We make limb components and sell them from a catalogue to prosthetic clinics. They ask for a complete above-knee leg with a hydraulic knee for heavy, active wearers, and we expect to sell 1,200 a year.

1. It carries a wearer of up to 136 kg in daily walking, and passes the static tests and three million cycles of ISO 10328 at the level for that mass.
2. The knee resists bending with 135 N m at any bend up to 70 degrees. Overloaded, it yields instead of breaking.
3. That resistance lets go by itself as the wearer rolls over the toe, and comes back by itself for the next step. High resistance is the resting state. Nothing needs charging.
4. The clinic can set how fast the loaded knee sinks.
5. The damping of the free swing is set by hand, without tools, and separately for bending and straightening.
6. The wearer can choose a locked or a freely swinging knee by hand.
7. The knee bends at least 100 degrees, and doesn't push the foot forward when the wearer sits with it at a right angle.
8. The knee unit is at most 245 mm high between its connecting domes and 75 mm wide, to go under trousers.
9. The leg weighs at most 3.5 kg without the shoe.
10. Clinics must be able to exchange its parts for common modular ones: pyramid and four-screw receiver with at least 6 degrees of tilt each way, 30 mm tube, and four M6 screws on a 36 mm square at the socket.
11. The first size has its knee centre 520 mm above the floor and a size 26 foot, in the wearer's own shoe. The clinic can change the height.
12. The socket follows the clinic's model of the limb, and stays on without a belt.
13. It works from -10 to 40 °C and stands dust and splashes. It needn't stand bathing.

We have machining, grinding and assembly in house. Regular suppliers cast, forge, mould plastics and rubber, cut and weld sheet, print, laminate, wind springs, harden and plate.

**Design reasoning**

**135 N m in a narrow knee**

The brake sets the size of everything else, so I start there. A rotary vane on the knee axis would be compact. With a vane 45 mm wide between radii of 12 and 28 mm, 135 N m needs 135,000 / (45 x (28² - 12²) / 2) = 9.4 MPa, or 94 bar. That fits the width, but a vane seals along straight edges that meet at square corners, and leakage there is exactly what makes a loaded knee sink. A round piston seals with one unbroken ring. I choose a linear cylinder inside the shin, pushed by a crank on the knee head.

The rod pin sits 22 mm behind and 6 mm above the knee axis, and the lower pivot 174.5 mm below it. The lever is 21 mm with the knee straight and 14.3 mm at 70 degrees, which is the worst case: 135 / 0.0143 = 9.4 kN. On a 34 mm bore that is 104 bar. A crank half as long again would cut the force by a third, but the stroke would grow from 30 to 45 mm. The stance and swing chambers stand one above the other and each needs that stroke, so the knee would grow from 219 to about 249 mm, over the limit of 245.

The short crank has a price. At 90 degrees its lever is only 6.4 mm, so the brake fades in a deep bend. It passes dead centre at 104 degrees, and beyond that the assist spring keeps the knee bent.

For overload, a 2 mm ball on a 1 mm seat in the stance piston lets oil by from 110 bar. The rod therefore sees about 11 x 908 = 10 kN, and every pivot is sized for that. Each end of the cylinder turns on a hardened 10 mm pin in two full-complement needle bearings. A pair takes 22.2 kN static, 2.2 times the load. The head swings on the knee axle in two maintenance-free spherical bearings, so slight misalignment of the cheeks doesn't bind it. The housing wall is 2.5 mm of 7075-T6 round the high-pressure bore: 10.4 x 17 / 2.5 = 71 MPa. Under the O-ring's groove 1.35 mm are left, which makes about 131 MPa; the alloy yields at about 500.

**Letting go at the toe**

With no electricity, the signal has to be mechanical. Rolling over the toe presses the knee back past straight, further than standing does. Two TPU pads in the frame allow 3 degrees of this, at an estimated 11 N m a degree; then the head lands on metal. The rod draws out by 21 x 0.052 = 1.1 mm and squeezes four disc springs. After 0.4 mm, or 1.1 degrees, the dashpot's rim tips a small counterweight. At about 1.9 degrees a pendulum swings over the stem of the stance valve and holds the valve open. Standing still should make only about 0.9 degrees.

When the flow of bending ends, the counterweight swings the pendulum back and the brake is ready again. Both now work by weight alone, and a pendulum that fails to swing out leaves the knee braked. One that stuck over the stem would leave it free, so its return needs testing most. The wearer could fall, so before the knee is sold a light spring must be added to help the counterweight; its force has still to be worked out, because the oil, pressing the stem up behind the pendulum's tooth, must keep the pendulum there against it. The valve is of nylon, hardly heavier than the oil, so that a slow bend lifts it.

With the valve shut and the relief closed, oil passes only through two notches in the control insert. An eccentric screw in the rod eye, turned through 120 degrees, sets how far they stand open. A wire lever beside it pushes the insert down by 1.05 mm. That shuts the notches and locks the knee; if the pendulum is over the stem, it traps the valve open for free swing.

**Swing damping and the rod's own volume**

A second, 18 mm piston on the same rod damps the swing. Its oil passes one of two conical gaps, one for each direction. Turning the cap by 312 degrees on a 0.5 mm pitch moves a land along a cone of 3.3 degrees by 0.43 mm, which changes the gap by 0.43 x tan 3.3° = 0.025 mm. Past that free turn, the cap drags the bushing along and sets the other cone. Gaps this fine mean ground cones, a honed dashpot and guidance within 0.01 mm. The cap is 44 mm across and fluted, and is reached through the rear cover's opening.

The entering rod displaces 112 mm² x 29.8 mm = 3.3 cm³, which needs a sprung reservoir. In line with the cylinder, the same spring (35 mm fitted) and piston (8 mm) would bring the knee to about 262 mm. I wrap it round the swing chamber as a ring piston between diameters of 27 and 35 mm, where it costs no height. It rises 8.6 mm, and its spring also gives about 1.6 N m to straighten the knee. The ring leaves room for 3.2 mm wire only, so the spring works hard: about 930 MPa of corrected shear at full stroke. It needs valve-spring wire, shot-peened and preset.

**Frame, shin and foot**

Frame and head are milled from 7075-T6 and anodised. Castings would need tooling, and their pores are a poor start for three million cycles. Covers, plugs and knee ball are moulded. The frame is 57 mm wide at the cheeks, with bosses that reach 65 mm.

Pyramids, both tube clamps and the socket adapter are of hardened stainless steel. A set screw tightened to 15 N m pushes with about 15 / (0.2 x 0.008) = 9 kN, and four of them stretch a thin, drilled ring. Aluminium would be lighter, but I don't trust it there under 136 kg. Each pyramid is screwed onto a picked shim so that its flanks stand square, and a spring pin takes the twist.

At the toe, 1,334 N x 0.15 m makes 200 N m. The 30 x 2 tube has a section modulus of 1,155 mm³, so it sees 173 MPa. The foot adapter is 26 mm thick at its upper bolt and sees about 55 MPa. The carbon foot springs are bought, rated for 136 kg. The socket is 5 mm PETG, vacuum-formed over the limb model, with a suction valve. An aluminium cup bonded inside takes the four M6 screws, so they clamp metal only.

Bearings, standard seals, disc springs, dowels and screws are bought too. There are no cables or hoses; all the oil stays in the cylinder.

**Assembly and service**

The cylinder is built as a cartridge round the dashpot and lowered into its housing. It is evacuated and filled with the bottom cap 1.5 mm short of home. Screwing the cap home displaces 1.5 x 1,200 mm² = 1.8 cm³, which lifts the ring piston by 4.6 mm as a reserve for cold. The cylinder is then pinned into the frame, the head goes on its axle and the upper pin follows. Covers, tube, foot and socket come last. For service, with the rear cover, the pivot plugs and the pins' grub screws out, two pins free the whole cylinder.

**Against the brief**

1. Wearer and ISO 10328: to be tested. The accumulator spring's life is the first doubt. My sums for tube and foot adapter take only the wearer's weight; the standard's static loads are well above it. The stresses they make from socket adapter to foot must be worked out before the tests, and so must the spring's fatigue.
2. 135 N m to 70 degrees: met by calculation, at 104 bar against relief at 110. That margin is thin, so the relief screw is set on the bench. At 90 degrees only about 64 N m remain. The yielding is to be tested.
3. Automatic release and return: the return is missed, because a pendulum that sticks leaves the knee free, until the counterweight's light spring has been worked out and added. With that spring, both are to be tested, including pads that have set.
4. Sinking speed: adjustable; its range is to be tested.
5. Swing settings: met, both by the one cap, with bare fingers: 312 degrees of turn for bending and a further 270 for straightening. The damping range is to be tested.
6. Lock and free swing: provided; the lever's feel and hold are to be tested.
7. Bend: met, 115 degrees for the 100 asked. Seated at a right angle: missed by a little. The assist still pushes with about 0.6 N m, and the seals take only part of it, so a hanging foot may drift forward; only past 104 degrees does the knee stay bent by itself. Before the knee is sold, a friction pad must be added that rubs on the knee head from about 80 degrees on and holds back more than these 0.6 N m; its grip and wear are to be tested. Its place and pressure have still to be worked out: 20 mm from the axis, with a friction of 0.3, it must press with more than 0.6 / (0.3 x 0.02) = 100 N, yet leave the swinging knee alone, and on the sides of the lugs the plugs of the rod pin's bearings are in its way. The model still lacks both this pad and the light spring that is to help the counterweight.
8. Height and width: met, 219 mm of 245, and 67.4 mm of 75 over the side plugs.
9. Mass: estimated at about 3.3 kg of the 3.5 allowed, with the steel clamps and the 5 mm socket; to be weighed.
10. Modular parts: met, with 7 degrees of tilt for the 6 asked, a 30 mm tube and four M6 screws on a 36 mm square.
11. Knee centre: met, 520 mm, on a size 26 foot in the wearer's shoe; the clinic cuts the tube or fits a longer one.
12. Socket: follows the model; the suction is to be tested. Its strength over years isn't shown: PETG serves mostly for trial sockets, and 135 N m stress it to about 9 MPa. Its fatigue and creep must be worked out, or a laminated socket take its place.
13. Temperature and splashes: to be tested. The spring's room is vented, so the knee mustn't be immersed.

The volume of 1,200 a year suits machining and simple moulds. On the first parts I would look hardest at the mould shut-offs of rear cover and knee ball, the frame's sharp edges, the leaf under the stance valve, the swing cap and the two check valves.

design.py (build123d, millimetres) builds the pieces and their assembly, and ends with product, the parts list, where each made piece names the folder of its shop programs. Its other words: bodies: what moves as one, the first standing still; joins: how the copies of a body hold; joints: a tree, each at 0 in the pose drawn; after: joints that move first; holds_by: the pair that keeps a setting, or hand, or load; stops: copies that meet at the end of a range; loops: pins that close a linkage; followers: pushed along until they touch; springs: their two ends; order: each copy with the way it comes from, and how far; show: about six seconds of the product at work; stands: false if it is held, hung or bolted down; mounted: what a wall, door or bench holds; pushed: stays until it is moved on; bends: pressed aside as the other moves; carries: the load of its use; yearly: how many are made in a year; spec: the ratings, loads, sizes and flows of such a product; drives: what moves each axis. Part 1 of 4:

FILE: design.py
"""Above-knee leg with a single-axis hydraulic swing-and-stance knee. The toe points to -y."""
import functools
import math
from bisect import bisect
from itertools import accumulate

from build123d import *


def sin(degrees):
    return math.sin(math.radians(degrees))


def cos(degrees):
    return math.cos(math.radians(degrees))


def tan(degrees):
    return math.tan(math.radians(degrees))


def groove(d, root, z, width):
    """The four corners of a square groove that starts at z."""
    return [(d, z), (root, z), (root, z + width), (d, z + width)]


# Turned outlines are lists of (diameter, z) from the bottom up. A third number is the corner's
# chamfer; ("R", radius) in its place makes the edge that ends there an arc.
EDGE, LEAD_IN = 0.3, 0.5
PRESS, SOFT_PRESS = 0.03, 0.3  # a pressed shaft is this much over its hole
DOWEL_D = 2
DOWEL_HOLE = DOWEL_D - 0.02

# ---- Modular pyramid and receiver: 26 mm dome, four M8 set screws, 30 mm tube
DOME_R, DOME_D, DOME_RIM = 26, 34, 1.2
DOME_CENTRE = DOME_RIM - math.sqrt(DOME_R**2 - DOME_D**2 / 4)
PYRAMID_D, PYRAMID_NECK, PYRAMID_FILLET, PYRAMID_TOP, FLANK = 20, 13.2, 3, 18.3, 8
STUD_D, STUD_PITCH, STUD_LENGTH = 20, 1, 7.6
STUD_CORE, STUD_TAP = STUD_D - STUD_PITCH, STUD_LENGTH + 2
STUD_POCKET_D, STUD_POCKET = 12, 6
# Each pyramid sits on a shim that is picked in steps of 0.01, or 3.6 degrees of its thread. Between 100 and 150 N m it turns 4 degrees, and is
# stopped there where the holes of its spring pin meet: the flanks stand square, and 30 to 45 kN keep the seat shut.
SEAT_SHIM, SEAT_SHIM_D, STUD_RELIEF = 0.2, 33, 1.5
CROSS_D, CROSS_L, CROSS_WALL, CROSS_CHAMFER, CROSS_SLOT = 4, 30, 0.8, 0.75, 0.48  # ISO 8752 spring pin; one through each stud takes the leg's twist
CROSS_DOWN, CROSS_END = 4.2, CROSS_L / 2 + 0.5  # its hole lies so far under the seat, and ends so far beyond the stud's axis


def dome_z(d):
    return DOME_CENTRE + math.sqrt(DOME_R**2 - d * d / 4)


PYRAMID_ROOT = dome_z(PYRAMID_D)
PYRAMID_OUT = [(STUD_D, -STUD_LENGTH, 0.6), *groove(STUD_D, 18.6, SEAT_SHIM - STUD_RELIEF, STUD_RELIEF)[:3], (DOME_D, SEAT_SHIM), (DOME_D, DOME_RIM),
               (PYRAMID_D, PYRAMID_ROOT, ("R", -DOME_R)), (PYRAMID_D, PYRAMID_TOP, 0.8), (0, PYRAMID_TOP)]
PYRAMID_IN = [(STUD_POCKET_D, -STUD_LENGTH), (STUD_POCKET_D, STUD_POCKET - STUD_LENGTH), (0, STUD_POCKET - STUD_LENGTH)]
SEAT_D, RECEIVER_BORE = 31, 25
TILT_ROOM, TILT_CORNER, TILT_DEPTH = 26, 8.5, 15.5  # a square pocket lets the pyramid's head tilt 7 degrees every way
RECEIVER_GAP = dome_z(SEAT_D)  # from a pyramid's seat to its receiver's face
RECEIVER_SEAT = [(SEAT_D, 0), (RECEIVER_BORE, dome_z(RECEIVER_BORE) - RECEIVER_GAP, ("R", -DOME_R))]
SET_D, SET_LENGTH, SET_Z = 8, 12, 14  # the set screws meet the flanks at SET_Z
SET_R = PYRAMID_NECK / 2 + (SET_Z - PYRAMID_ROOT) * tan(FLANK)
SET_TIPS = [Rot(0, 0, a) * Pos(SET_R, 0, SET_Z - RECEIVER_GAP) * Rot(0, 90 + FLANK, 0) for a in (0, 90, 180, 270)]

# ---- Pylon and tube clamps. The clamps are of hardened stainless steel, like the socket's adapter: the set screws stretch the thin ring round each pyramid
TUBE_D, TUBE_WALL, TUBE_LENGTH = 30, 2, 112
CLAMP_LENGTH, CLAMP_TUBE_Z, CLAMP_BAND_Z = 51, 25, 33
CLAMP_BAND_D, CLAMP_WAIST_D, CLAMP_BULGE_D, CLAMP_END_D = 38.5, 33.5, 39.5, 35
CLAMP_LUG_R, CLAMP_LUG_WIDTH, CLAMP_LUG_FILLET = 29, 21, 5.5
CLAMP_SLIT, CLAMP_SLIT_Z, CLAMP_SAW_D, CLAMP_SAW_Y = 1.5, 19, 63, 38
CLAMP_BOLT_Y, CLAMP_BOLT_Z, CLAMP_BOLT_SEAT, CLAMP_WELL_D, CLAMP_HOLE = 21.5, 42, 5.5, 9, 5.5
CLAMP_OUT = [(CLAMP_END_D, 0, EDGE), (CLAMP_BULGE_D, 8), (CLAMP_BULGE_D, 13), (CLAMP_WAIST_D, 23), (CLAMP_WAIST_D, CLAMP_BAND_Z),
             (2 * CLAMP_LUG_R, CLAMP_BAND_Z), (2 * CLAMP_LUG_R, CLAMP_LENGTH)]
CLAMP_IN = [*RECEIVER_SEAT, (RECEIVER_BORE, CLAMP_TUBE_Z), (TUBE_D + 0.04, CLAMP_TUBE_Z), (TUBE_D + 0.04, CLAMP_LENGTH, LEAD_IN)]

# ---- Heights in the leg
LINE_Y = -6  # both pyramids and the pylon stand 6 ahead of the knee axis
ANKLE_Z = 163  # seat of the foot's pyramid
HEAD_TOP, FRAME_BOTTOM = 14, -190  # pyramid seats from the knee axis: 219 from dome to dome
TUBE_Z = ANKLE_Z + RECEIVER_GAP + CLAMP_TUBE_Z
KNEE_Z = TUBE_Z + TUBE_LENGTH + CLAMP_TUBE_Z + RECEIVER_GAP - FRAME_BOTTOM

# ---- Linkage, from the knee axis
FLEXION, HYPER = 115, 3  # toe load presses the knee back past straight, which releases the stance valve
CRANK_Y, CRANK_Z = 22, 6  # rod pin
PIVOT_Y, PIVOT_Z = 3, -174.5  # lower pivot
CYLINDER_LENGTH = math.hypot(CRANK_Y - PIVOT_Y, CRANK_Z - PIVOT_Z)
CYLINDER_TILT = math.degrees(math.atan2(CRANK_Y - PIVOT_Y, CRANK_Z - PIVOT_Z))
STROKE = CYLINDER_LENGTH - math.hypot(PIVOT_Y, PIVOT_Z) + math.hypot(CRANK_Y, CRANK_Z)
BRAKING, BRAKING_TO = 135, 70  # N m, held up to that bend; the crank passes dead centre at 104 degrees, so that a seated knee stays bent

# ---- Knee bearings: GE10 spherical plain bearings and full-complement HN1010 needle bearings
AXLE_D, GE_OD, GE_SPHERE, GE_OUTER, GE_INNER = 10, 19, 16, 6, 9
PIN_D, HK_OD, HK_WIDTH, HK_NEEDLE, HK_WALL, HK_NEEDLES = 10, 14, 10, 1.5, 0.5, 24
# Each needle bearing is packed with grease and shut in: by an O-ring between its cup and the cylinder's eye, and by a plug outside
EYE_HALF, EYE_PLAY, PIVOT_CORD, PIVOT_SEAL = 9, 0.25, 1.5, 1.25  # the cord is squeezed to PIVOT_SEAL
CUP_X = EYE_HALF + PIVOT_SEAL
PIVOT_PLUG, PIVOT_PLUG_CROWN = 1.7, 0.5
SHIM, SHIM_D = 0.5, 16
JOURNAL_PLAY = 0.01
GE_HOLE, HK_HOLE = GE_OD - PRESS, HK_OD - PRESS

# ---- Frame. Rows: depth under the knee axis, half width, front, rear, fullness behind and in front, widest line
SHIN_ROWS = [(-16, 28, -27, 30, (3.5, 2.5), -12), (-7, 28, -30, 32, (3.5, 2.5), -12), (4, 28.5, -31, 34, (3.5, 2.5), -12),
             (25, 29, -31, 36, (3.5, 2.5), -12), (60, 29.5, -31, 37, (3.5, 2.5), -12), (100, 29, -29.5, 35, (3.5, 2.5), -12),
             (140, 28.5, -28, 32, (3.5, 2.5), -12), (162, 28, -27.5, 29, (3.5, 2.5), -11), (174, 26, -27, 22, (3.3, 2.4), -8),
             (183, 22.5, -26, 16.5, (2.6, 2.2), -7), (-FRAME_BOTTOM, 18, -24, 12, (2, 2), LINE_Y)]
SHIN_PLANE = Plane((0, 0, 0), x_dir=(0, 0, -1), z_dir=(0, 1, 0))
CHEEK_IN, CHEEK_OUT, CHEEK_R, CHEEK_FILLET = 23.5, 32.5, 13.5, 5.2
PLUG_BORE, PLUG_DEPTH, PIVOT_WELL_D, PIVOT_WELL_X = 18, 4, 16, 22.5
FRAME_REAR = 15
LEDGE_Y, LEDGE_Z = -13, -15  # the head's underside lands on the ledge's wall at full flexion
CHANNEL = [(-32, 25, -27), (-166, 24, -23.5)]  # the cylinder's room: z, half width, floor
CHANNEL_CORNER, CHANNEL_FILLET = 16, 5.2
FORK_HALF, FORK_FLOOR, FORK_BOTTOM, FORK_CORNER = EYE_HALF + EYE_PLAY, -13, FRAME_BOTTOM + STUD_LENGTH, 3.1
STOP_D, STOP_SPAN, STOP_X, STOP_Y, STOP_POCKET = 8, 4.6, 9.6, -18.5, 12  # each pocket is a slot, with STOP_SPAN between the centres of its ends
STOP_FOOT, STOP_POST_D, STOP_DRAFT = 2.5, 7.4, 1


def nose_z(y):
    """The nose's underside. It rests on the pads with the knee straight, and lies flat on the ledge at HYPER."""
    return LEDGE_Z / cos(HYPER) - y * tan(HYPER)


STOP_HEIGHT = STOP_POCKET + nose_z(STOP_Y) - LEDGE_Z

# ---- Covers and plugs
COVER_PLAY, COVER_WALL, REAR_WALL = 0.1, 2, 2.6
PAD_TOP, PAD_BOTTOM, PAD_REAR = 11.5, -146, -14
PAD_TONGUE = [(0, PAD_TOP), (16, 8), (25, -1), (29, -11), (36, -19), (53, -24), (70, -25)]  # degrees round from the front, z
PAD_TAIL = [(0, PAD_BOTTOM), (22, -141), (33, -124), (39, -99), (51, -74), (70, -58)]
PEGS, PEG_D, PEG_CORE, PEG_DEPTH = [(0, -24), (-9, -62), (9, -62), (0, -128)], 5, 3, 3
BARB, BARB_LENGTH = 0.5, 1.8  # the three lower pegs catch behind the frame's wall
REAR_FRONT, REAR_TOP, REAR_BOTTOM = -11, -15.5, -166
REAR_SIDE = [(REAR_FRONT, -118), (-8, -145), (-2, -160), (8, REAR_BOTTOM)]
WINDOW_HALF, WINDOW_BOTTOM, WING_TOP = 22, -94, -64  # opening for the cap and its scale; above WING_TOP fingers reach both sides of the cap
COVER_SCREWS, COVER_THREAD, COVER_HOLE, COVER_SINK = [(2, -42), (4, -135)], 3, 3.4, 6.72
PLUG_D, PLUG_TOP, PLUG_SKIRT, PLUG_WALL, PLUG_RING = 22, 1.2, 2.6, 1.2, 1.8

# ---- Knee head and knee ball
HEAD_HALF, HUB_R, LUG_R, LUG_UNDER, LUG_FILLET, LUG_GAP, LUG_ROOT = 22.5, 13, 10, 9, 7.2, 2 * FORK_HALF, 11.5  # the lugs are thickest where the rod pushes
NOSE_R, NOSE_HALF, NOSE_FACE = 26, 15.5, -24.5
GE_SEAT, HEAD_BORE = 15.5, 15
BALL_R, BALL_WALL, BALL_TOP, BALL_BOTTOM, BALL_REAR, BALL_DRAFT = 30, 2, 13.6, -13, -13.3, 1  # its top lies under the pyramid's seat, clear of a tilted receiver
BALL_NOTCH_Y, BALL_PLAY = -23.6, 0.2  # its roof is notched round the nose
BALL_CROWN = [(0, BALL_R), (10, 29.5), (16, 28.3), (20.3, 25.3), (22.6, 19), (23, 12)]
BALL_ROOM = [(0, BALL_R - BALL_WALL), (10, 27.5), (15.5, 26.3), (18.7, 24), (20.6, 18.7), (21.1, 9)]
BALL_THREAD, BALL_SCREW_SEAT, BALL_SCREW_Z, BALL_WELL_D = 4, -26.7, -4, 8.2

# ---- Axles
AXLE_LENGTH, AXLE_TAP, AXLE_BORE = 2 * (CHEEK_OUT - PLUG_DEPTH) - 0.1, 11, 4.2
PIN_LENGTH, PIN_FLAT, PIN_FLAT_LENGTH, PIN_GRUB = 2 * (CUP_X + HK_WIDTH) - EDGE, 4.7, 4, 3  # one pin for each end of the cylinder; a grub screw locks it by a flat, on the side that bending doesn't stress
SPACER_D, SPACER_BORE, SPACER_LENGTH = 12, 10.1, 2 * GE_SEAT + GE_OUTER - GE_INNER  # the end screws nip cheeks, shims and inner rings against it
AXLE_OUT = [(0, -AXLE_LENGTH / 2), (AXLE_D - JOURNAL_PLAY, -AXLE_LENGTH / 2, LEAD_IN), (AXLE_D - JOURNAL_PLAY, AXLE_LENGTH / 2, LEAD_IN), (0, AXLE_LENGTH / 2)]
JOURNAL = PIN_D - JOURNAL_PLAY
PIN_OUT = [(0, -PIN_LENGTH / 2), (JOURNAL, -PIN_LENGTH / 2, LEAD_IN), (JOURNAL, PIN_LENGTH / 2, LEAD_IN), (0, PIN_LENGTH / 2)]
SPACER_OUT, SPACER_IN = ([(d, -SPACER_LENGTH / 2), (d, SPACER_LENGTH / 2)] for d in (SPACER_D, SPACER_BORE))

# ---- Cylinder. Names that end in _AT are heights along it from the lower pivot, with the knee straight
# It is filled with silicone oil of 10 cSt. Where a screwed piece must face one way, its thread is timed
BORE, ROD_D, SWING_BORE, DASHPOT_D = 34, 11.95, 18, 27  # the rod's chrome adds 0.02
RING_BORE, BORE_STEP = 35, (40.5, 42.3)  # above the stance piston's travel the housing widens for the accumulator and its spring; both bores and the dashpot are honed
GUIDE_BORE, FREE_BORE = 12, 12.2  # where the rod is guided, and where it only passes
HOUSING_AT, HOUSING_LENGTH, HOUSING_D, BAND_D, BAND_LENGTH = 12, 104.2, 39, 40, 14
BOTTOM_THREAD, TOP_THREAD, FINE_PITCH, BORE_LENGTH = 38, 37, 1, 94.7
PILOT_D, PILOT, PILOT_PLAY, GUIDE_PLAY = TOP_THREAD + 0.5, 1.5, 0.06, 0.02  # pilots, not threads, centre the dashpot and the rod guide
TICK_D, TICK_DEPTH, SCALE_TICKS, SCALE_STEP, SCALE_LENGTH = 1.5, 0.2, 10, 30, 5
HOUSING_OUT = [(BOTTOM_THREAD, 0, 0.6), *groove(BOTTOM_THREAD, 36.7, 6.5, 2)[:3], (HOUSING_D, 8.5), (HOUSING_D, HOUSING_LENGTH - BAND_LENGTH - 0.5),
               (BAND_D, HOUSING_LENGTH - BAND_LENGTH), (BAND_D, HOUSING_LENGTH, EDGE)]
HOUSING_IN = [(BORE, 0, EDGE), (BORE, BORE_STEP[0]), (RING_BORE, BORE_STEP[1]), (RING_BORE, BORE_LENGTH - 1.5), (TOP_THREAD - FINE_PITCH, BORE_LENGTH),
              *groove(TOP_THREAD, TOP_THREAD + 0.3, BORE_LENGTH, 1.5)[1:], (TOP_THREAD, HOUSING_LENGTH - PILOT - 0.2), (PILOT_D, HOUSING_LENGTH - PILOT - 0.2), (PILOT_D, HOUSING_LENGTH, EDGE)]

END_D, END_UNDER, END_TOP, END_EYE_R, END_RIB_D = 43, 10.1, 23, 7.5, 39
RIB_HALF, RIB_FRONT, RIB_REAR, FILL_X, FILL_Y, FILL_Z = EYE_HALF, -13, 15.5, 5, 12.2, 4
END_OUT = [(0, -END_EYE_R), (14, -END_EYE_R), (END_RIB_D, 2.5), (END_RIB_D, END_UNDER), (END_D, END_UNDER + 2), (END_D, END_TOP, LEAD_IN)]
END_IN = [(0, HOUSING_AT), *groove(BOTTOM_THREAD, 38.3, HOUSING_AT, 1.5)[1:], (BOTTOM_THREAD, 18.2), (HOUSING_D + 0.1, 18.2), (HOUSING_D + 0.1, END_TOP, LEAD_IN)]

PISTON_AT, PISTON_HEIGHT, PISTON_RECESS_D, PISTON_RECESS = 42.4, 8, 22, 4
CAGE_D, CAGE_CEILING, CAGE_TOP, SEAT_BORE, STEM_BORE = 22, 19, 21.5, 13, 6.5
SPIGOT_D, SPIGOT, SPIGOT_PRESS = 9, 9, 0.04  # pressed into the rod square to the tightened eye, so that the pendulum swings fore and aft
PISTON_D, PISTON_RING_Z, LEAF_Z, LEAF_GROOVE_D = BORE - 0.1, 2.7, 0.8, 22.8
CAGE_WINDOW, CAGE_WINDOW_HEIGHT, CAGE_KEYWAY, CAGE_KEYWAY_TOP = 8, 4, 2.5, 17.4
CAGE_SLOT, CAGE_SLOT_CORNER, CAGE_SLOT_Z = 3.4, 1.5, (7.5, 19.2)
PISTON_OUT = [(PISTON_D, 0, EDGE), *groove(PISTON_D, 30.5, PISTON_RING_Z, 2.65), (PISTON_D, PISTON_HEIGHT, EDGE), (CAGE_D, PISTON_HEIGHT), (CAGE_D, CAGE_TOP),
              (SPIGOT_D + SPIGOT_PRESS, CAGE_TOP), (SPIGOT_D + SPIGOT_PRESS, CAGE_TOP + SPIGOT, EDGE)]
PISTON_IN = [(PISTON_RECESS_D, 0), *groove(PISTON_RECESS_D, LEAF_GROOVE_D, LEAF_Z, 0.5), (PISTON_RECESS_D, PISTON_RECESS), (SEAT_BORE, PISTON_RECESS, EDGE),
             (SEAT_BORE, CAGE_CEILING), (STEM_BORE, CAGE_CEILING, EDGE), (STEM_BORE, CAGE_TOP + SPIGOT)]
LEAF_D, LEAF_RIM, LEAF_GAP, LEAF_TONGUE, LEAF_PAD_D, LEAF_THICKNESS = 23, 1.5, 6, 4, 6, 0.4  # drawn free, a little over its groove
# The valve is of nylon, and hardly heavier than the oil: 7 degrees a second of flexion lift it. It lies on a pip, so that it doesn't cling to the leaf.
VALVE_D, VALVE_DISC, VALVE_STEM_D, VALVE_TIP_D, VALVE_HEIGHT, VALVE_LIFT, VALVE_PIP = 11.6, 1, 2, 0.5, 8.8, 1.5, 0.3
VALVE_AT, VALVE_FACE = PISTON_AT + LEAF_Z + LEAF_THICKNESS, VALVE_PIP + VALVE_DISC
VALVE_OUT = [(0, 0), (VALVE_TIP_D, 0), (VALVE_STEM_D, VALVE_PIP), (VALVE_D, VALVE_PIP, EDGE), (VALVE_D, VALVE_FACE), (VALVE_STEM_D, VALVE_FACE),
             (VALVE_STEM_D, VALVE_HEIGHT, (VALVE_STEM_D - VALVE_TIP_D) / 2), (0, VALVE_HEIGHT)]

# A ball in the cage's front wall lets the oil by from 110 bar, so that a locked or deeply bent knee yields at 10 kN in the rod. Its screw is set on the bench.
RELIEF_Y, RELIEF_SEAT_D, RELIEF_BORE, RELIEF_FLOOR, RELIEF_OUTLET_D, RELIEF_OUTLET_Z = -8.75, 1, 2.5, 7.8, 1.5, 9.3
RELIEF_BALL_D, RELIEF_LIFT, RELIEF_THREAD, RELIEF_SCREW, RELIEF_TAP = 2, 0.3, 3, 4, 6.5
RELIEF_SPRING = dict(wire=0.4, outer=2.3, active_coils=10, free_length=9.3, fitted_length=7)
RELIEF_BALL_Z = RELIEF_FLOOR + math.sqrt(RELIEF_BALL_D**2 - RELIEF_SEAT_D**2) / 2
RELIEF_SPRING_Z = RELIEF_BALL_Z + math.sqrt(RELIEF_BALL_D**2 - (RELIEF_SPRING["outer"] - 2 * RELIEF_SPRING["wire"]) ** 2) / 2
RELIEF_SCREW_Z = RELIEF_SPRING_Z + RELIEF_SPRING["fitted_length"]

INSERT_AT = VALVE_AT + VALVE_FACE + VALVE_LIFT
INSERT_HEAD, INSERT_LENGTH, INSERT_SLOT, INSERT_SLOT_Z, INSERT_RING_Z = 5.2, 42, 1.5, (5.3, 14.8), 32.5  # its O-ring runs in the rod's own bore, above the spigot
INSERT_PORTS, INSERT_PORT_D, INSERT_PORT_R, STEM_GUIDE_D, STEM_GUIDE = 8, 2.2, 4.45, VALVE_STEM_D + 0.1, INSERT_HEAD + 2.2
# Two notches stand NOTCH_OPEN above the piston's edge at the fastest yield: under 70 N m the knee sinks at 150 degrees a second, and at 10 with the stance screw at the other end of its turn.
NOTCH_WIDTH, NOTCH_DEPTH, NOTCH_OPEN = 1.5, 1, 0.5
NOTCH_LENGTH = PISTON_AT + PISTON_HEIGHT - INSERT_AT + NOTCH_OPEN
PUSH_D, PUSH_PITCH, PUSH_END, PUSH_TAP, PUSH_HOLE = 4, 0.5, 5.3, 6.5, 7.5  # the tappet is screwed along the push rod to set the notches
PUSH_CORE, INSERT_D, INSERT_STEM_D = PUSH_D - PUSH_PITCH, SEAT_BORE - 0.02, STEM_BORE - 0.1  # the head is ground to suit its reamed seat
INSERT_OUT = [(0, 0), (INSERT_D, 0), (INSERT_D, INSERT_HEAD, 0.2), (INSERT_STEM_D, INSERT_HEAD), *groove(INSERT_STEM_D, 4.9, INSERT_RING_Z, 1.3), (INSERT_STEM_D, INSERT_LENGTH, LEAD_IN)]
PUSH_SOCKET = [(PUSH_D, 0), (PUSH_D, PUSH_TAP), (PUSH_CORE, PUSH_TAP), (PUSH_CORE, PUSH_HOLE), (0, PUSH_HOLE)]
INSERT_IN = [(d, INSERT_LENGTH - z) for d, z in PUSH_SOCKET[::-1]]
# Pendulum and counterweight mesh like two gear teeth, near the line between their pins, so that their weights work them against a friction of 0.35.
# The toe comes over the valve's stem 1.9 degrees past straight (21 N m on the pads; 136 kg standing make 10), and its tooth has passed the stem at 2.3.
# As the knee starts to bend, the oil lifts the stem behind the tooth, and from 7 degrees a second holds the pendulum there against the counterweight.
ROCKER_BORE = DOWEL_D + 0.1
PENDULUM_THICKNESS, PENDULUM_Z, PENDULUM_HUB, PENDULUM_SWING, PENDULUM_PIN = 1, 11.8, 1.8, 24, 16  # its pin rides in the cage's keyways, and keeps the insert from turning
TOE_R, TOE_REST, TOE_SPAN, TOE_ROOT, TOOTH = 5.2, 15, 14, 0.7, 0.3
VALVE_CAUGHT = INSERT_AT + PENDULUM_Z - TOE_R + TOOTH - VALVE_AT - VALVE_HEIGHT  # the valve's lift when its tip is behind the tooth
HORN_Y, HORN_Z, HORN_R, HORN_ARC, HORN_ROOT = 1.25, -3.3, 2.6, (-20, 32), (1.5, -0.6)
EAR_RISE, EAR_FRONT, EAR_REAR, EAR_ROOT = INSERT_SLOT_Z[1] - PENDULUM_Z, 1.5, 1.8, (1.7, 0.5)  # the flat roof of the insert's slot meets one ear at each end of the swing
BOB_REACH, BOB_HEIGHT = 5.3, 1
WEIGHT_THICKNESS, WEIGHT_Y, WEIGHT_Z, WEIGHT_HUB, WEIGHT_SWING, WEIGHT_PIN_FACE, WEIGHT_PIN_SPOT = 3, 9.2, 10.2, 1.7, (-6, 36), 4, 4
FACE_LEAN, FACE_Z, WEIGHT_CROWN, WEIGHT_UNDER = 23, (0.7, 3.6), 1.2, -0.7  # the face lies on the horn
FINGER_REACH, FINGER_TOP, FINGER_TIP, FINGER_ROOT, TRIP_GAP = 2.7, 0.4, -0.5, -1.2, 0.4  # the finger is cut back underneath, so that the disc springs go solid before it meets the slot's floor

DISCS, DISC_OD, DISC_ID, DISC_THICKNESS, DISC_HEIGHT = 4, 21.8, 12.3, 0.35, 0.75  # in series: the rod's overtravel of 1.1 takes 69% of their 1.6
# The shim on the piston's spigot is picked from the gauged stack, in steps of 0.05, to give TRIP_GAP with the knee straight. It turns nothing, and the notches are set after it.
# The shim under the eye is only a hard seat, and always the same.
DISCS_AT, ROD_SHIM, EYE_DROP = PISTON_AT + CAGE_TOP, 0.3, 19
ROD_AT = DISCS_AT + ROD_SHIM
ROD_LENGTH = CYLINDER_LENGTH - EYE_DROP - SHIM - ROD_AT
ROD_THREAD, ROD_PITCH, ROD_TAP = 10, 0.75, 9
ROD_BORE, ROD_CORE, ROD_LOW_BORE, ROD_HIGH_BORE = 6.3, 9.2, 12, 36
ROD_MOUTH_D, ROD_REAMED, SPIGOT_DRILL, SPIGOT_SEAT = 7.3, 27, SPIGOT_D - 0.2, SPIGOT + 1.5
SWING_PISTON_AT, SWING_PISTON_HEIGHT, SNAP_WIRE = 104.9, 4, 1
SNAP_RINGS_AT = (SWING_PISTON_AT - SNAP_WIRE / 2, SWING_PISTON_AT + SWING_PISTON_HEIGHT + SNAP_WIRE / 2)
ROD_OUT = [(ROD_D, 0, EDGE), (ROD_D, ROD_LENGTH, EDGE)]
ROD_IN = [(SPIGOT_D, 0, EDGE), (SPIGOT_D, SPIGOT_SEAT), (SPIGOT_DRILL, SPIGOT_SEAT), (SPIGOT_DRILL, ROD_LOW_BORE), (ROD_MOUTH_D, ROD_LOW_BORE),
          (STEM_BORE, ROD_LOW_BORE + (ROD_MOUTH_D - STEM_BORE) / 2 / tan(30)), (STEM_BORE, ROD_REAMED), (ROD_BORE, ROD_REAMED), (ROD_BORE, ROD_LENGTH - ROD_HIGH_BORE),
          (ROD_CORE, ROD_LENGTH - ROD_HIGH_BORE), (ROD_CORE, ROD_LENGTH - ROD_TAP), (ROD_THREAD, ROD_LENGTH - ROD_TAP), (ROD_THREAD, ROD_LENGTH)]
SWING_PISTON_D, SWING_RING_BORE, SWING_RING, SWING_RING_Z, RING_PLAY = SWING_BORE - 0.08, 16, 2, 1, 0.04  # the ring keeps the oil from passing the metering cones by
SWING_PISTON_OUT = [(SWING_PISTON_D, 0, 0.2), *groove(SWING_PISTON_D, SWING_RING_BORE - 0.1, SWING_RING_Z, SWING_RING), (SWING_PISTON_D, SWING_PISTON_HEIGHT, 0.2)]
SWING_PISTON_IN = [(GUIDE_BORE, 0), (GUIDE_BORE, SWING_PISTON_HEIGHT)]

# Each metering cone has 0.025 of gap over its land at mid setting; 312 degrees of the 0.5 thread move it from 0.013 to 0.038, which brakes the shank with 30 to 3 N m
# at 400 degrees a second. Cones and lands are ground, and sleeve and swing screw are matched to the honed dashpot within CONE_PLAY. Bushing and screw are each
# run down until the cone seats, 0.43 on and with 0.25 or more to spare everywhere else, and backed off by SWING_TURN; drive pin and cap are pressed in after that.
SWING_THREAD, SWING_PITCH, SWING_TURN, EXTENSION_TURN = 24, 0.5, 312, SCALE_STEP * (SCALE_TICKS - 1)
CAP_TURN = SWING_TURN + EXTENSION_TURN  # past its free turn the cap drags the bushing and the indicator along
CONE_D, CONE_LENGTH, CONE_ANGLE, CONE_GAP, CONE_LAND, CONE_RELIEF_D, CONE_PLAY = 21, 4.5, 3.3, 0.025, 1.2, 21.6, 0.01
CONE_TIP = CONE_D - 2 * CONE_LENGTH * tan(CONE_ANGLE)
LAND_SMALL, LAND_LARGE = (CONE_TIP + 2 * (CONE_GAP + z * tan(CONE_ANGLE)) for z in (0, CONE_LAND))
DASHPOT_AT = PISTON_AT + WEIGHT_Z + FINGER_TOP + TRIP_GAP
DASHPOT_SKIRT, DASHPOT_FLOOR, DASHPOT_LENGTH, DASHPOT_NECK_D = DISCS_AT + DISCS * DISC_HEIGHT - DASHPOT_AT, 15.8, 70.8, 34
DASHPOT_FLANGE = HOUSING_AT + HOUSING_LENGTH - DASHPOT_AT
DASHPOT_BOSS, DASHPOT_RING_Z, DASHPOT_SNAP_Z, DASHPOT_CONE = DASHPOT_FLANGE - 7, 65.8, 1.5, 16.5
DASHPOT_STEP_D, DASHPOT_STEP, DASHPOT_RELIEF = 26, 3.4, DASHPOT_FLANGE - PILOT - 1.5
SUPPORT_SEAT_D, SLEEVE_RING_Z, SWING_THREAD_Z, SWING_LAND_D = 14, 41.8, (48.4, 65.5), 24.5
RETURN_PORT_R, VENT_R, SMALL_HOLE = 9, 14.4, 1.5
STOP_LUG, STOP_LUG_ID, STOP_LUG_OD = 1, 29, 33
RIM_D, RIM_STEP, RIM_CORNER = 27.2, DASHPOT_LENGTH - 2, 1.5  # outside this rim the top is cut down, so that the lug stands 3 high: the indicator can rise by 1.6 at most
DASHPOT_OUT = [(DASHPOT_STEP_D, 0, EDGE), (DASHPOT_STEP_D, DASHPOT_STEP), (DASHPOT_D, DASHPOT_STEP, EDGE), (DASHPOT_D, DASHPOT_BOSS), (TOP_THREAD, DASHPOT_BOSS, 0.6),
               *groove(TOP_THREAD, TOP_THREAD - 1.4, DASHPOT_RELIEF, 1.5)[:3], (PILOT_D - PILOT_PLAY, DASHPOT_FLANGE - PILOT), (PILOT_D - PILOT_PLAY, DASHPOT_FLANGE), (BAND_D, DASHPOT_FLANGE),
               (BAND_D, DASHPOT_FLANGE + 1.5), (DASHPOT_NECK_D, DASHPOT_FLANGE + 1.5), *groove(DASHPOT_NECK_D, 31.4, DASHPOT_RING_Z, 2), (DASHPOT_NECK_D, RIM_STEP - LEAD_IN),
               (STOP_LUG_OD, RIM_STEP), (STOP_LUG_OD, DASHPOT_LENGTH + STOP_LUG)]
SWING_CORE = SWING_THREAD - SWING_PITCH
DASHPOT_IN = [(CAGE_D + 0.6, 0), (CAGE_D + 0.6, DASHPOT_SKIRT), (SUPPORT_SEAT_D, DASHPOT_SKIRT), (SUPPORT_SEAT_D, DASHPOT_FLOOR),
              (LAND_SMALL, DASHPOT_FLOOR), (LAND_SMALL, DASHPOT_CONE), (LAND_LARGE, DASHPOT_CONE + CONE_LAND), (SWING_CORE, DASHPOT_CONE + CONE_LAND),
              *groove(SWING_CORE, 25.05, SLEEVE_RING_Z, 1.3), (SWING_CORE, SWING_THREAD_Z[0] - 1.3), *groove(SWING_THREAD, 24.2, SWING_THREAD_Z[0] - 1.3, 1.3)[1:],
              (SWING_THREAD, SWING_THREAD_Z[1]), (SWING_LAND_D, SWING_THREAD_Z[1]), (SWING_LAND_D, DASHPOT_LENGTH, LEAD_IN), (STOP_LUG_ID, DASHPOT_LENGTH), (STOP_LUG_ID, DASHPOT_LENGTH + STOP_LUG)]

# The empty accumulator rests on a stop ring, whose ridge bears in the seal's groove and leaves the lips free. The cylinder is pumped out and filled with the bottom cap
# backed off by 1.5 on its O-ring, and the fill screw is shut; screwed home, the cap then lifts the accumulator by RESERVE, which lasts for 40 K of cooling.
RESERVE, RING_SEAL_HEIGHT, ACCUMULATOR_HEIGHT = 4.6, 4, 8  # the piston is so long that the spring never comes onto the track of the seal's lips
LIP, CUP_GROOVE, CUP_MOUTH = 0.82, 0.45, 0.4  # a U-cup is widest at this share of its height; its groove's depth and mouth, as shares of its height and width
REST_AT, REST_D, REST_FLANGE, REST_HEIGHT, RIDGE_TIP = DASHPOT_AT + DASHPOT_SNAP_Z + EDGE, RING_BORE - 1, 1.5, 3.5, 0.4
RIDGE_D, RIDGE_TAPER = (RING_BORE + DASHPOT_D) / 2, CUP_MOUTH * (RING_BORE - DASHPOT_D) / 2 / (CUP_GROOVE * RING_SEAL_HEIGHT)
RIDGE_ROOT = RIDGE_TIP + RIDGE_TAPER * (REST_HEIGHT - REST_FLANGE)
REST_OUT = [(REST_D, 0), (REST_D, REST_FLANGE), (RIDGE_D + RIDGE_ROOT, REST_FLANGE), (RIDGE_D + RIDGE_TIP, REST_HEIGHT)]
REST_IN = [(DASHPOT_STEP_D + 0.05, 0, 0.4), (DASHPOT_STEP_D + 0.05, REST_FLANGE), (RIDGE_D - RIDGE_ROOT, REST_FLANGE), (RIDGE_D - RIDGE_TIP, REST_HEIGHT)]
ACCUMULATOR_AT = REST_AT + REST_HEIGHT + RIDGE_TIP / RIDGE_TAPER + (1 - CUP_GROOVE) * RING_SEAL_HEIGHT + RESERVE
ACCUMULATOR_RATIO = ROD_D**2 / (RING_BORE**2 - DASHPOT_D**2)  # the ring rises by this share of the rod's stroke
ACCUMULATOR_OUT = [(RING_BORE - 0.2, 0, EDGE), (RING_BORE - 0.2, ACCUMULATOR_HEIGHT, EDGE)]
ACCUMULATOR_IN = [(DASHPOT_D + 0.2, 0, EDGE), (DASHPOT_D + 0.2, ACCUMULATOR_HEIGHT, EDGE)]
BIG_SPRING_AT = ACCUMULATOR_AT + ACCUMULATOR_HEIGHT
# The spring has 0.6 of room over the dashpot, and 0.7 in the housing when it has swollen at full stroke
BIG_SPRING = dict(wire=3.2, outer=34, active_coils=4, free_length=64, fitted_length=DASHPOT_AT + DASHPOT_BOSS - BIG_SPRING_AT)  # 1.6 N m of extension assist, of which the seals take 0.9

BUSHING_AT, BUSHING_LENGTH, BUSHING_LUG, BUSHING_MOUTH_D = DASHPOT_AT + DASHPOT_CONE, 45.8, 1.2, 18.5
# Ports as (x, z, diameter). Those of one oilway lie within the swing piston's height, so that no two of them pass it by; it covers them in turn at that end of its travel.
OILWAY_WIDTH, OILWAY_FLOOR, PORT_D, CUSHION_D, PORT_STAGGER = 3, 9.85, 0.8, 0.5, 0.8
FLEXION_OILWAY, FLEXION_PORTS = (6, 42), [(0, 6.8, PORT_D), (PORT_STAGGER, 8, PORT_D), (-PORT_STAGGER, 9.2, PORT_D)]
EXTENSION_OILWAY, EXTENSION_PORTS = (3.8, 40), [(0, 39.3, CUSHION_D), (PORT_STAGGER, 37.6, PORT_D), (-PORT_STAGGER, 36.2, PORT_D)]
BUSHING_OUT = [(CONE_TIP, 0), (CONE_D, CONE_LENGTH), (CONE_D, BUSHING_LENGTH - CONE_LENGTH), (CONE_TIP, BUSHING_LENGTH), (CONE_TIP, BUSHING_LENGTH + BUSHING_LUG)]
BUSHING_IN = [(BUSHING_MOUTH_D, 0), (SWING_BORE, LEAD_IN), (SWING_BORE, BUSHING_LENGTH - LEAD_IN), (BUSHING_MOUTH_D, BUSHING_LENGTH), (BUSHING_MOUTH_D, BUSHING_LENGTH + BUSHING_LUG)]
SLEEVE_AT, SLEEVE_LENGTH, SLEEVE_THREAD, SLEEVE_D = BUSHING_AT + 5.2, 35.5, 7.5, SWING_CORE - CONE_PLAY
SLEEVE_OUT = [(SLEEVE_D, 0, EDGE), (SLEEVE_D, SLEEVE_LENGTH - SLEEVE_THREAD - 0.3), (SWING_THREAD, SLEEVE_LENGTH - SLEEVE_THREAD), (SWING_THREAD, SLEEVE_LENGTH, EDGE)]
SLEEVE_IN = [(CONE_D - 2 * PRESS, 0, 0.2), (CONE_D - 2 * PRESS, SLEEVE_LENGTH, 0.2)]
# The support rings are the end walls of the swing chamber. One stands on the dashpot's floor and one on the swing screw's, and the oil presses each onto its shoulder.
# The returning oil passes round the backing; that gap is 0.1, which the rubber bridges at 100 bar.
CHECK_HUB_D, CHECK_HUB, CHECK_HEIGHT, CHECK_Z, BACKING_D, BACKING = 13.6, 0.9, 2, 3.1, SWING_BORE - 0.2, 0.7
SUPPORT_D, SUPPORT_TOP, SUPPORT_NECK_D, SUPPORT_SPIGOT = 14.5, 4.6, 15.6, 2.2
SUPPORT_OUT = [(SUPPORT_SEAT_D + PRESS, -SUPPORT_SPIGOT, EDGE), (SUPPORT_SEAT_D + PRESS, 0), (SUPPORT_NECK_D, 0), (SUPPORT_NECK_D, CHECK_Z - BACKING), (BACKING_D, CHECK_Z - BACKING),
               (BACKING_D, CHECK_Z), *groove(SUPPORT_D, CHECK_HUB_D, CHECK_Z, CHECK_HUB)[1:], (SUPPORT_D, SUPPORT_TOP, 0.2)]
SUPPORT_IN = [(FREE_BORE, -SUPPORT_SPIGOT), (FREE_BORE, -0.2), (GUIDE_BORE, 0), (GUIDE_BORE, SUPPORT_TOP, 0.2)]
CHECK_OUT = [(BACKING_D - 0.2, 0), (BACKING_D - 0.1, CHECK_HUB), (SWING_BORE + 0.1, CHECK_HEIGHT - 0.3), (SWING_BORE + 0.1, CHECK_HEIGHT)]  # its lip is drawn free
CHECK_IN = [(CHECK_HUB_D, 0), (CHECK_HUB_D, CHECK_HUB), (15.8, CHECK_HUB), (16.8, CHECK_HEIGHT)]

SCREW_SKIRT, SCREW_UNDER, SCREW_LENGTH, SCREW_RING_Z, SCREW_SHOULDER = 4.1, 6.1, 19.1, 9.1, 14.6
SCREW_AT = BUSHING_AT + BUSHING_LENGTH - SCREW_SKIRT
SEAL_D, SEAL_HEIGHT, GUIDE_THREAD, GUIDE_PITCH, GUIDE_Z, CAP_BORE = 20, 5, 22, 0.75, 14.6, 26
SWING_THREAD_LENGTH, SCREW_RELIEF, GUIDE_PILOT, SCREW_LAND_D, SCREW_COLLAR_Z = 7.1, 1.1, 0.9, SWING_LAND_D - CONE_PLAY, 13.8
SEAL_FLOOR = GUIDE_Z - GUIDE_PILOT - SEAL_HEIGHT - 0.3
DRIVE_PIN_R, DRIVE_PIN_Z, DRIVE_HOLES = 8.9, 4.6, 12  # the pin goes in from above once the screw is set, into the hole that lies opposite the bushing's lug
CAP_SEAT_D = CAP_BORE + 0.07  # knurled
SCREW_OUT = [(SWING_THREAD, 0, EDGE), *groove(SWING_THREAD, 23.3, SWING_THREAD_LENGTH, SCREW_RELIEF)[:3], (SCREW_LAND_D, SWING_THREAD_LENGTH + SCREW_RELIEF), *groove(SCREW_LAND_D, 22.1, SCREW_RING_Z, 2),
             (SCREW_LAND_D, SCREW_COLLAR_Z), (28, SCREW_COLLAR_Z), (28, SCREW_SHOULDER), (CAP_SEAT_D, SCREW_SHOULDER), (CAP_SEAT_D, SCREW_LENGTH, EDGE)]
SCREW_IN = [(CONE_RELIEF_D, 0), (CONE_RELIEF_D, SCREW_SKIRT - CONE_LAND), (LAND_LARGE, SCREW_SKIRT - CONE_LAND), (LAND_SMALL, SCREW_SKIRT), (LAND_SMALL, SCREW_UNDER), (SUPPORT_SEAT_D, SCREW_UNDER),
            (SUPPORT_SEAT_D, SEAL_FLOOR), (SEAL_D, SEAL_FLOOR), (SEAL_D, GUIDE_Z), *groove(GUIDE_THREAD, 22.2, GUIDE_Z, 1.3)[1:], (GUIDE_THREAD, SCREW_LENGTH)]
GUIDE_HEIGHT, WIPER_D, WIPER_HEIGHT, WIPER_SEAT, GUIDE_HOLE_R, GUIDE_HOLE = SCREW_LENGTH - GUIDE_Z, 16, 3, 2.5, 9.3, 2.5
GUIDE_OUT = [(SEAL_D - GUIDE_PLAY, -GUIDE_PILOT, 0.2), (SEAL_D - GUIDE_PLAY, 0), (GUIDE_THREAD, 0, LEAD_IN), (GUIDE_THREAD, GUIDE_HEIGHT)]
GUIDE_IN = [(GUIDE_BORE, -GUIDE_PILOT), (GUIDE_BORE, GUIDE_HEIGHT - WIPER_SEAT), (WIPER_D, GUIDE_HEIGHT - WIPER_SEAT), (WIPER_D, GUIDE_HEIGHT)]
CAP_D, CAP_SKIRT, CAP_HEIGHT, LIMIT_R, LIMIT_D, LIMIT_Z = 44, 5, 9.5, 18.6, 3, 2.6
LIMIT_HOLE = LIMIT_D - 0.02
CAP_AT = SCREW_AT + SCREW_SHOULDER - CAP_SKIRT
CAP_FLUTES, CAP_FLUTE_D, CAP_FLUTE_DEPTH, CAP_FLUTE_LENGTH, CAP_TICKS, CAP_TICK_LENGTH = 36, 2.5, 0.45, 5, 9, 2.5
CAP_OUT = [(CAP_D, 0, EDGE), (CAP_D, CAP_HEIGHT, 0.8)]
CAP_IN = [(BAND_D + 0.6, 0), (BAND_D + 0.6, CAP_SKIRT), (CAP_BORE, CAP_SKIRT, EDGE), (CAP_BORE, CAP_HEIGHT)]
INDICATOR_AT, INDICATOR_HEIGHT, INDICATOR_LUG = DASHPOT_AT + DASHPOT_FLANGE + 1.5, 4.5, 3

INDICATOR_HOOK = DASHPOT_AT + RIM_STEP + 0.1 - INDICATOR_AT  # from here up its lug reaches in over the dashpot
INDICATOR_OUT = [(BAND_D, 0, EDGE), (BAND_D, INDICATOR_HEIGHT + INDICATOR_LUG)]
INDICATOR_IN = [(DASHPOT_NECK_D + 0.06, 0, LEAD_IN), (DASHPOT_NECK_D + 0.06, INDICATOR_HOOK), (STOP_LUG_ID + 1, INDICATOR_HOOK), (STOP_LUG_ID + 1, INDICATOR_HEIGHT + INDICATOR_LUG)]

# ---- Rod eye, from the rod pin: selector cam, mode lever and stance screw
EYE_R, EYE_NECK_HALF, EYE_STEM, EYE_BLANK_D = 7.5, 6, 8, 24
EYE_BOSS_Y, EYE_BOSS_TOP, EYE_BOSS_ROOT, EYE_FILLET, COLLAR_Z = 11, -7, -4.5, 5.2, -17.3
CAM_Y, CAM_Z, CAM_D, CAM_FLAT, CAM_DETENT, CAM_WIDTH = -1.3, -13.6, 5, 1.35, 2.4, 7.4  # a flat for each end of the lever's swing, at these distances from the axis
CAM_SHAFT_D, CAM_LIFT, CAM_PLAY = CAM_D - 0.04, CAM_DETENT - CAM_FLAT, 0.03
LEVER_WIRE, LEVER_HOLE, LEVER_HALF, LEVER_LENGTH, LEVER_BEND, LEVER_DOWN, LEVER_SWING = 2, 2.05, 7.15, 17, 3, -20, 72  # half-hard wire
EYE_HUB_R = CAM_Y * sin(LEVER_DOWN + LEVER_SWING) - CAM_Z * cos(LEVER_DOWN + LEVER_SWING) - LEVER_WIRE / 2
COLLAR_Y = CAM_Y + (COLLAR_Z - CAM_Z + LEVER_WIRE / 2 / cos(LEVER_DOWN)) / tan(LEVER_DOWN)
# The stance screw has no thread: it turns in a reamed bore, an O-ring brakes it, and a pin in its groove keeps it in and ends its turn both ways.
STANCE_D, STANCE_TURN, STANCE_TIP_D, STANCE_THROW, STANCE_FLOOR_Y = 6, 120, 5.4, 0.25, 0
STANCE_TIP_Y, STANCE_TIP, STANCE_HEAD_D, STANCE_HEAD, STANCE_SLOT = 1.3, 2.6, 7.5, 1.5, (1, 0.9)
STANCE_JOURNAL, STANCE_SHANK = STANCE_D - 0.03, EYE_BOSS_Y + 0.05 - STANCE_TIP_Y
STANCE_RING_Z, STANCE_PIN_Z, STANCE_PIN, STANCE_GROOVE, STANCE_ROOT = 6.9, 5.3, 10, DOWEL_D + 0.1, (STANCE_D - DOWEL_D) / 2  # going in, the O-ring stops short of the pin's hole
STANCE_LEAD, STANCE_LEAD_ANGLE = 0.9, 20  # the bore's lead-in for the O-ring, with both edges rounded (ISO 3601-2)
STANCE_MOUTH_D = STANCE_D + 2 * STANCE_LEAD * tan(STANCE_LEAD_ANGLE)
TAPPET_D, TAPPET_LENGTH, TAPPET_FLANGE_D, TAPPET_FLANGE, TAPPET_TOP = 7, 15, 8.6, 1.5, CAM_Z - CAM_FLAT - CAM_PLAY
TAPPET_STEM_D = TAPPET_D - 0.04
TAPPET_AT = CYLINDER_LENGTH + TAPPET_TOP - TAPPET_LENGTH
STANCE_Z = TAPPET_TOP + STANCE_TIP_D / 2 - STANCE_THROW * sin(STANCE_TURN / 2)
PUSH_AT = INSERT_AT + INSERT_LENGTH - PUSH_END
PUSH_LENGTH = TAPPET_AT + PUSH_END - PUSH_AT
SMALL_SPRING_AT = ROD_AT + ROD_LENGTH - ROD_HIGH_BORE
SMALL_SPRING = dict(wire=1.1, outer=8.6, active_coils=10, free_length=39, fitted_length=TAPPET_AT - SMALL_SPRING_AT)
EYE_OUT = [(ROD_THREAD, -EYE_DROP - EYE_STEM, LEAD_IN), *groove(ROD_THREAD, 9, -EYE_DROP - 1.3, 1.3)[:3], (EYE_BLANK_D, -EYE_DROP), (EYE_BLANK_D, EYE_R), (0, EYE_R)]
EYE_IN = [(TAPPET_D, -EYE_DROP - EYE_STEM), (TAPPET_D, CAM_Z), (0, CAM_Z)]
CAM_OUT = [(0, -EYE_HALF), (CAM_SHAFT_D, -EYE_HALF, 0.2), (CAM_SHAFT_D, EYE_HALF, 0.2), (0, EYE_HALF)]
STANCE_OUT = [(0, 0), (STANCE_JOURNAL, 0), *groove(STANCE_JOURNAL, 4.4, STANCE_RING_Z, 1.3), (STANCE_JOURNAL, STANCE_SHANK), (STANCE_HEAD_D, STANCE_SHANK),
              (STANCE_HEAD_D, STANCE_SHANK + STANCE_HEAD), (0, STANCE_SHANK + STANCE_HEAD)]
TAPPET_OUT = [(TAPPET_FLANGE_D, 0), (TAPPET_FLANGE_D, TAPPET_FLANGE), *groove(TAPPET_STEM_D, 6.7, TAPPET_FLANGE, 1.1)[1:], (TAPPET_STEM_D, TAPPET_LENGTH, 0.1), (0, TAPPET_LENGTH)]
PUSH_OUT = [(0, 0), (PUSH_D, 0, EDGE), (PUSH_D, PUSH_LENGTH, EDGE), (0, PUSH_LENGTH)]

# ---- Socket and its four-hole adapter: M6 on the standard 36 mm square
RING_D, RING_HEIGHT, NECK_D = 37, 17, 32
PLATE_Z, PLATE_TOP, PLATE_SIDE, PLATE_D, HOLE_SQUARE = 28, 33, 52, 68, 36
PLATE_HOLE, PLATE_SINK = 6.6, 13.44
ADAPTER_OUT = [(RING_D, 0, 0.8), (RING_D, RING_HEIGHT, 0.8), (NECK_D, RING_HEIGHT), (NECK_D, PLATE_Z), (PLATE_D, PLATE_Z), (PLATE_D, PLATE_TOP)]
ADAPTER_IN = [*RECEIVER_SEAT, (RECEIVER_BORE, PLATE_TOP)]
# The limb's model is built up at its end to an upright cone, which holds the anchor cup and the pad. The cup takes the load out of the wall over its whole height,
# and its four bosses reach through the floor, so that the screws clamp metal only: 135 N m stress the plastic to about 9 MPa.
SOCKET_WALL, SOCKET_ROUND, SOCKET_LEAN, BRIM_ROUND = 5, 14, 5, 2
END_R, END_TAPER, END_HEIGHT = 42, 21, 37


def end_r(z, under=0):
    """The radius of the socket's conical end, that far under its outside."""
    return END_R + z * tan(END_TAPER) - under / cos(END_TAPER)


def bowl(floor, top, under, radius):
    """From a flat floor round a corner and up along that cone; heights count from the socket's inner floor."""
    r, run = end_r(SOCKET_WALL + floor, under), radius * tan(45 - END_TAPER / 2)
    return [(2 * (r - run), floor), (2 * (r + run * sin(END_TAPER)), floor + run * cos(END_TAPER), ("R", -radius)), (2 * end_r(SOCKET_WALL + top, under), top)]


SOCKET_ROWS = [*[(h, end_r(h), end_r(h)) for h in (-5, 20, END_HEIGHT)], (65, 64, 63), (115, 71, 68), (190, 79, 73), (295, 87, 80)]  # height, half width, half depth
BRIM = [(-95, 270), (-45, 258), (20, 228), (95, 214)]  # high on the outer side, low at the groin
PORT_Z, PORT_X, PORT_SLOPE, PORT_BORE = 50, 60.3, 16, 16.5  # suction valve
PORT = Pos(PORT_X, (PORT_Z - END_HEIGHT) * tan(SOCKET_LEAN), PORT_Z) * Rot(0, 90 + PORT_SLOPE, 0)
ANCHOR_D, ANCHOR_BORE, ANCHOR_FLOOR, ANCHOR_HEIGHT, ANCHOR_WALL, ANCHOR_CORNER, GLUE_LINE = 63, 32, 6, 20, 2, 8, 0.4
BOSS_D, BOSS_HOLE = 11, 11.2
ANCHOR_BOWL = bowl(ANCHOR_FLOOR, ANCHOR_HEIGHT, SOCKET_WALL + GLUE_LINE + ANCHOR_WALL, ANCHOR_CORNER)
ANCHOR_OUT = [(ANCHOR_D, -SOCKET_WALL), (ANCHOR_D, 0), *bowl(0, ANCHOR_HEIGHT, SOCKET_WALL + GLUE_LINE, SOCKET_ROUND - SOCKET_WALL)]
ANCHOR_IN = [(ANCHOR_BORE, -SOCKET_WALL), (ANCHOR_BORE, ANCHOR_FLOOR), *ANCHOR_BOWL]
CUSHION_MIDDLE, CUSHION_TOP, CUSHION_RIM, CUSHION_R = 14, 24, 1, 110  # the end pad
CUSHION_OUT = [(0, 0), (ANCHOR_BORE - 0.4, 0), (ANCHOR_BORE, ANCHOR_FLOOR), *ANCHOR_BOWL, *[(2 * end_r(SOCKET_WALL + z, SOCKET_WALL), z) for z in (ANCHOR_HEIGHT, CUSHION_TOP)]]
CUSHION_IN = [(0, CUSHION_MIDDLE), (CUSHION_OUT[-1][0] - 2 * CUSHION_RIM, CUSHION_TOP, ("R", -CUSHION_R))]

# ---- Foot, from the floor under the pylon. Rows: distance toward the toe, outer side, inner side, bottom, top, fullness, widest line
ANKLE_HALF, ANKLE_CAP, ANKLE_HEIGHT, ANKLE_FRONT, ANKLE_REAR, ANKLE_SCOOP, ANKLE_ROUND = 20, 15, 60, 4, 20, 8, 2
ANKLE_TAPER = 17  # the leg thickens upward with its moment: 26 at the upper bolt, where 200 N m at the toe make 55 MPa
KEEL_BOLTS, KEEL_TAP = (-27, -48), 12.5
KEEL_THICKNESS, KEEL_TOP, KEEL_BEND, KEEL_TOE, KEEL_TIP = 9, 156, 58, -150, 3.5
HEEL_Z, HEEL_THICKNESS, HEEL_FRONT, HEEL_REAR, HEEL_BOLT_X, HEEL_BOLT_Y = 24, 8, -92, 42, 10, -76
FOOT_PLANE = Plane((0, 0, 0), x_dir=(0, -1, 0), z_dir=(0, 0, 1))
FOOT_ROWS = [(-58, -30, 33, 19, 130, (2.6, 3.5), 42), (-20, -32, 37, 19, 132, (2.6, 3.5), 42), (12, -34, 37, 19, 124, (2.6, 3.5), 42), (40, -37, 35, 19, 105, (2.6, 3.5), 42),
             (62, -40, 34, 19, 89, (2.6, 3.5), 41), (95, -43, 35, 19, 72, (2.6, 3.5), 38), (130, -45, 38, 21, 59, (2.7, 3.5), 37), (158, -46, 39, 25, 54, (2.7, 3.5), 38),
             (213, -45, 38, 28, 53, (2.8, 3.5), 39)]
FOOT_ENDS = dict(start=(26, "dome"), end=(36, "dome"))
SHELL_TOP, WELL_HALF, WELL_FRONT, WELL_REAR, TUNNEL_TOE, TUNNEL_TOP, TUNNEL_ANGLE = 97, 23, -42, 46, -153, 37, 24
SOCK, UPPER, LACE = 1, 4.5, 6  # their outsides, over the shell
SOCK_TOP, SOCK_CROWN = 101, 600  # it is drawn over the shell's rim in a dome of that radius
SOLE_ROWS = [(-66, -37, 41, 0, 29, 7, 14), (-10, -39, 42, 0, 29, 7, 15), (40, -43, 39, 1, 29, 7, 16), (95, -49, 40, 3, 30, 7, 17), (130, -51, 44, 6, 33, 7, 20),
             (158, -52, 45, 10, 36, 7, 23), (221, -51, 44, 14, 40, 7, 27)]
SOLE_ENDS = dict(start=(32, "z"), end=(43, "z"))
TREAD_LINE = [(80, 3), (-20, 3.5), (-95, 6.5), (-130, 10), (-160, 14), (-190, 18), (-235, 21)]
COLLAR_LINE = [(80, 88), (40, 85), (5, 77), (-30, 84), (-52, 104), (-60, 140)]
LACES, LACE_FIRST, LACE_STEP, LACE_WIDTH, LACE_HALF, LACE_MIDDLE = 5, -143, 18, 6, 32, -4
SEAM_LINE, SEAM_WIDTH = [(23, -62), (24, -143), (32, -165), (42, -188)], 1.6  # edge of each quarter, from the tongue to the sole
ZIP_LINE, ZIP_WIDTH, ZIP_PULL, COUNTER_SEAM = [(-8, 71), (-63, 55), (-104, 48)], 6, (18, 9), [(-4, 71), (26, 44)]  # on the inner side


# ---------------------------------------------------------------- Sketch and loft helpers
def corners(outside, inside=()):
    """A turned section as one closed run of (radius, z, radius of the arc that ends there), its chamfers cut."""
    arc = lambda p: p[2][1] if len(p) > 2 and isinstance(p[2], tuple) else 0
    back = list(inside)[::-1]
    run = [(p, arc(p)) for p in outside] + [(p, -arc(back[k - 1]) if k else 0) for k, p in enumerate(back)]
    spots, out = [Vector(p[0] / 2, p[1]) for p, _ in run], []
    for k, (p, radius) in enumerate(run):
        if len(p) > 2 and not isinstance(p[2], tuple):
            cuts = [spots[k] + (q - spots[k]).normalized() * p[2] for q in (spots[k - 1], spots[(k + 1) % len(run)])]
            out += [(c.X, c.Y, 0) for c in cuts]
        else:
            out.append((spots[k].X, spots[k].Y, radius))
    return out


def half_section(outside, inside=()):
    """The sketch that a turned piece is revolved from."""
    run = corners(outside, inside)
    with BuildSketch(Plane.XZ) as sketch:
        with BuildLine():
            for a, b in zip(run, run[1:] + run[:1]):
                RadiusArc(a[:2], b[:2], b[2]) if b[2] else Line(a[:2], b[:2])
        make_face()
    return sketch.sketch
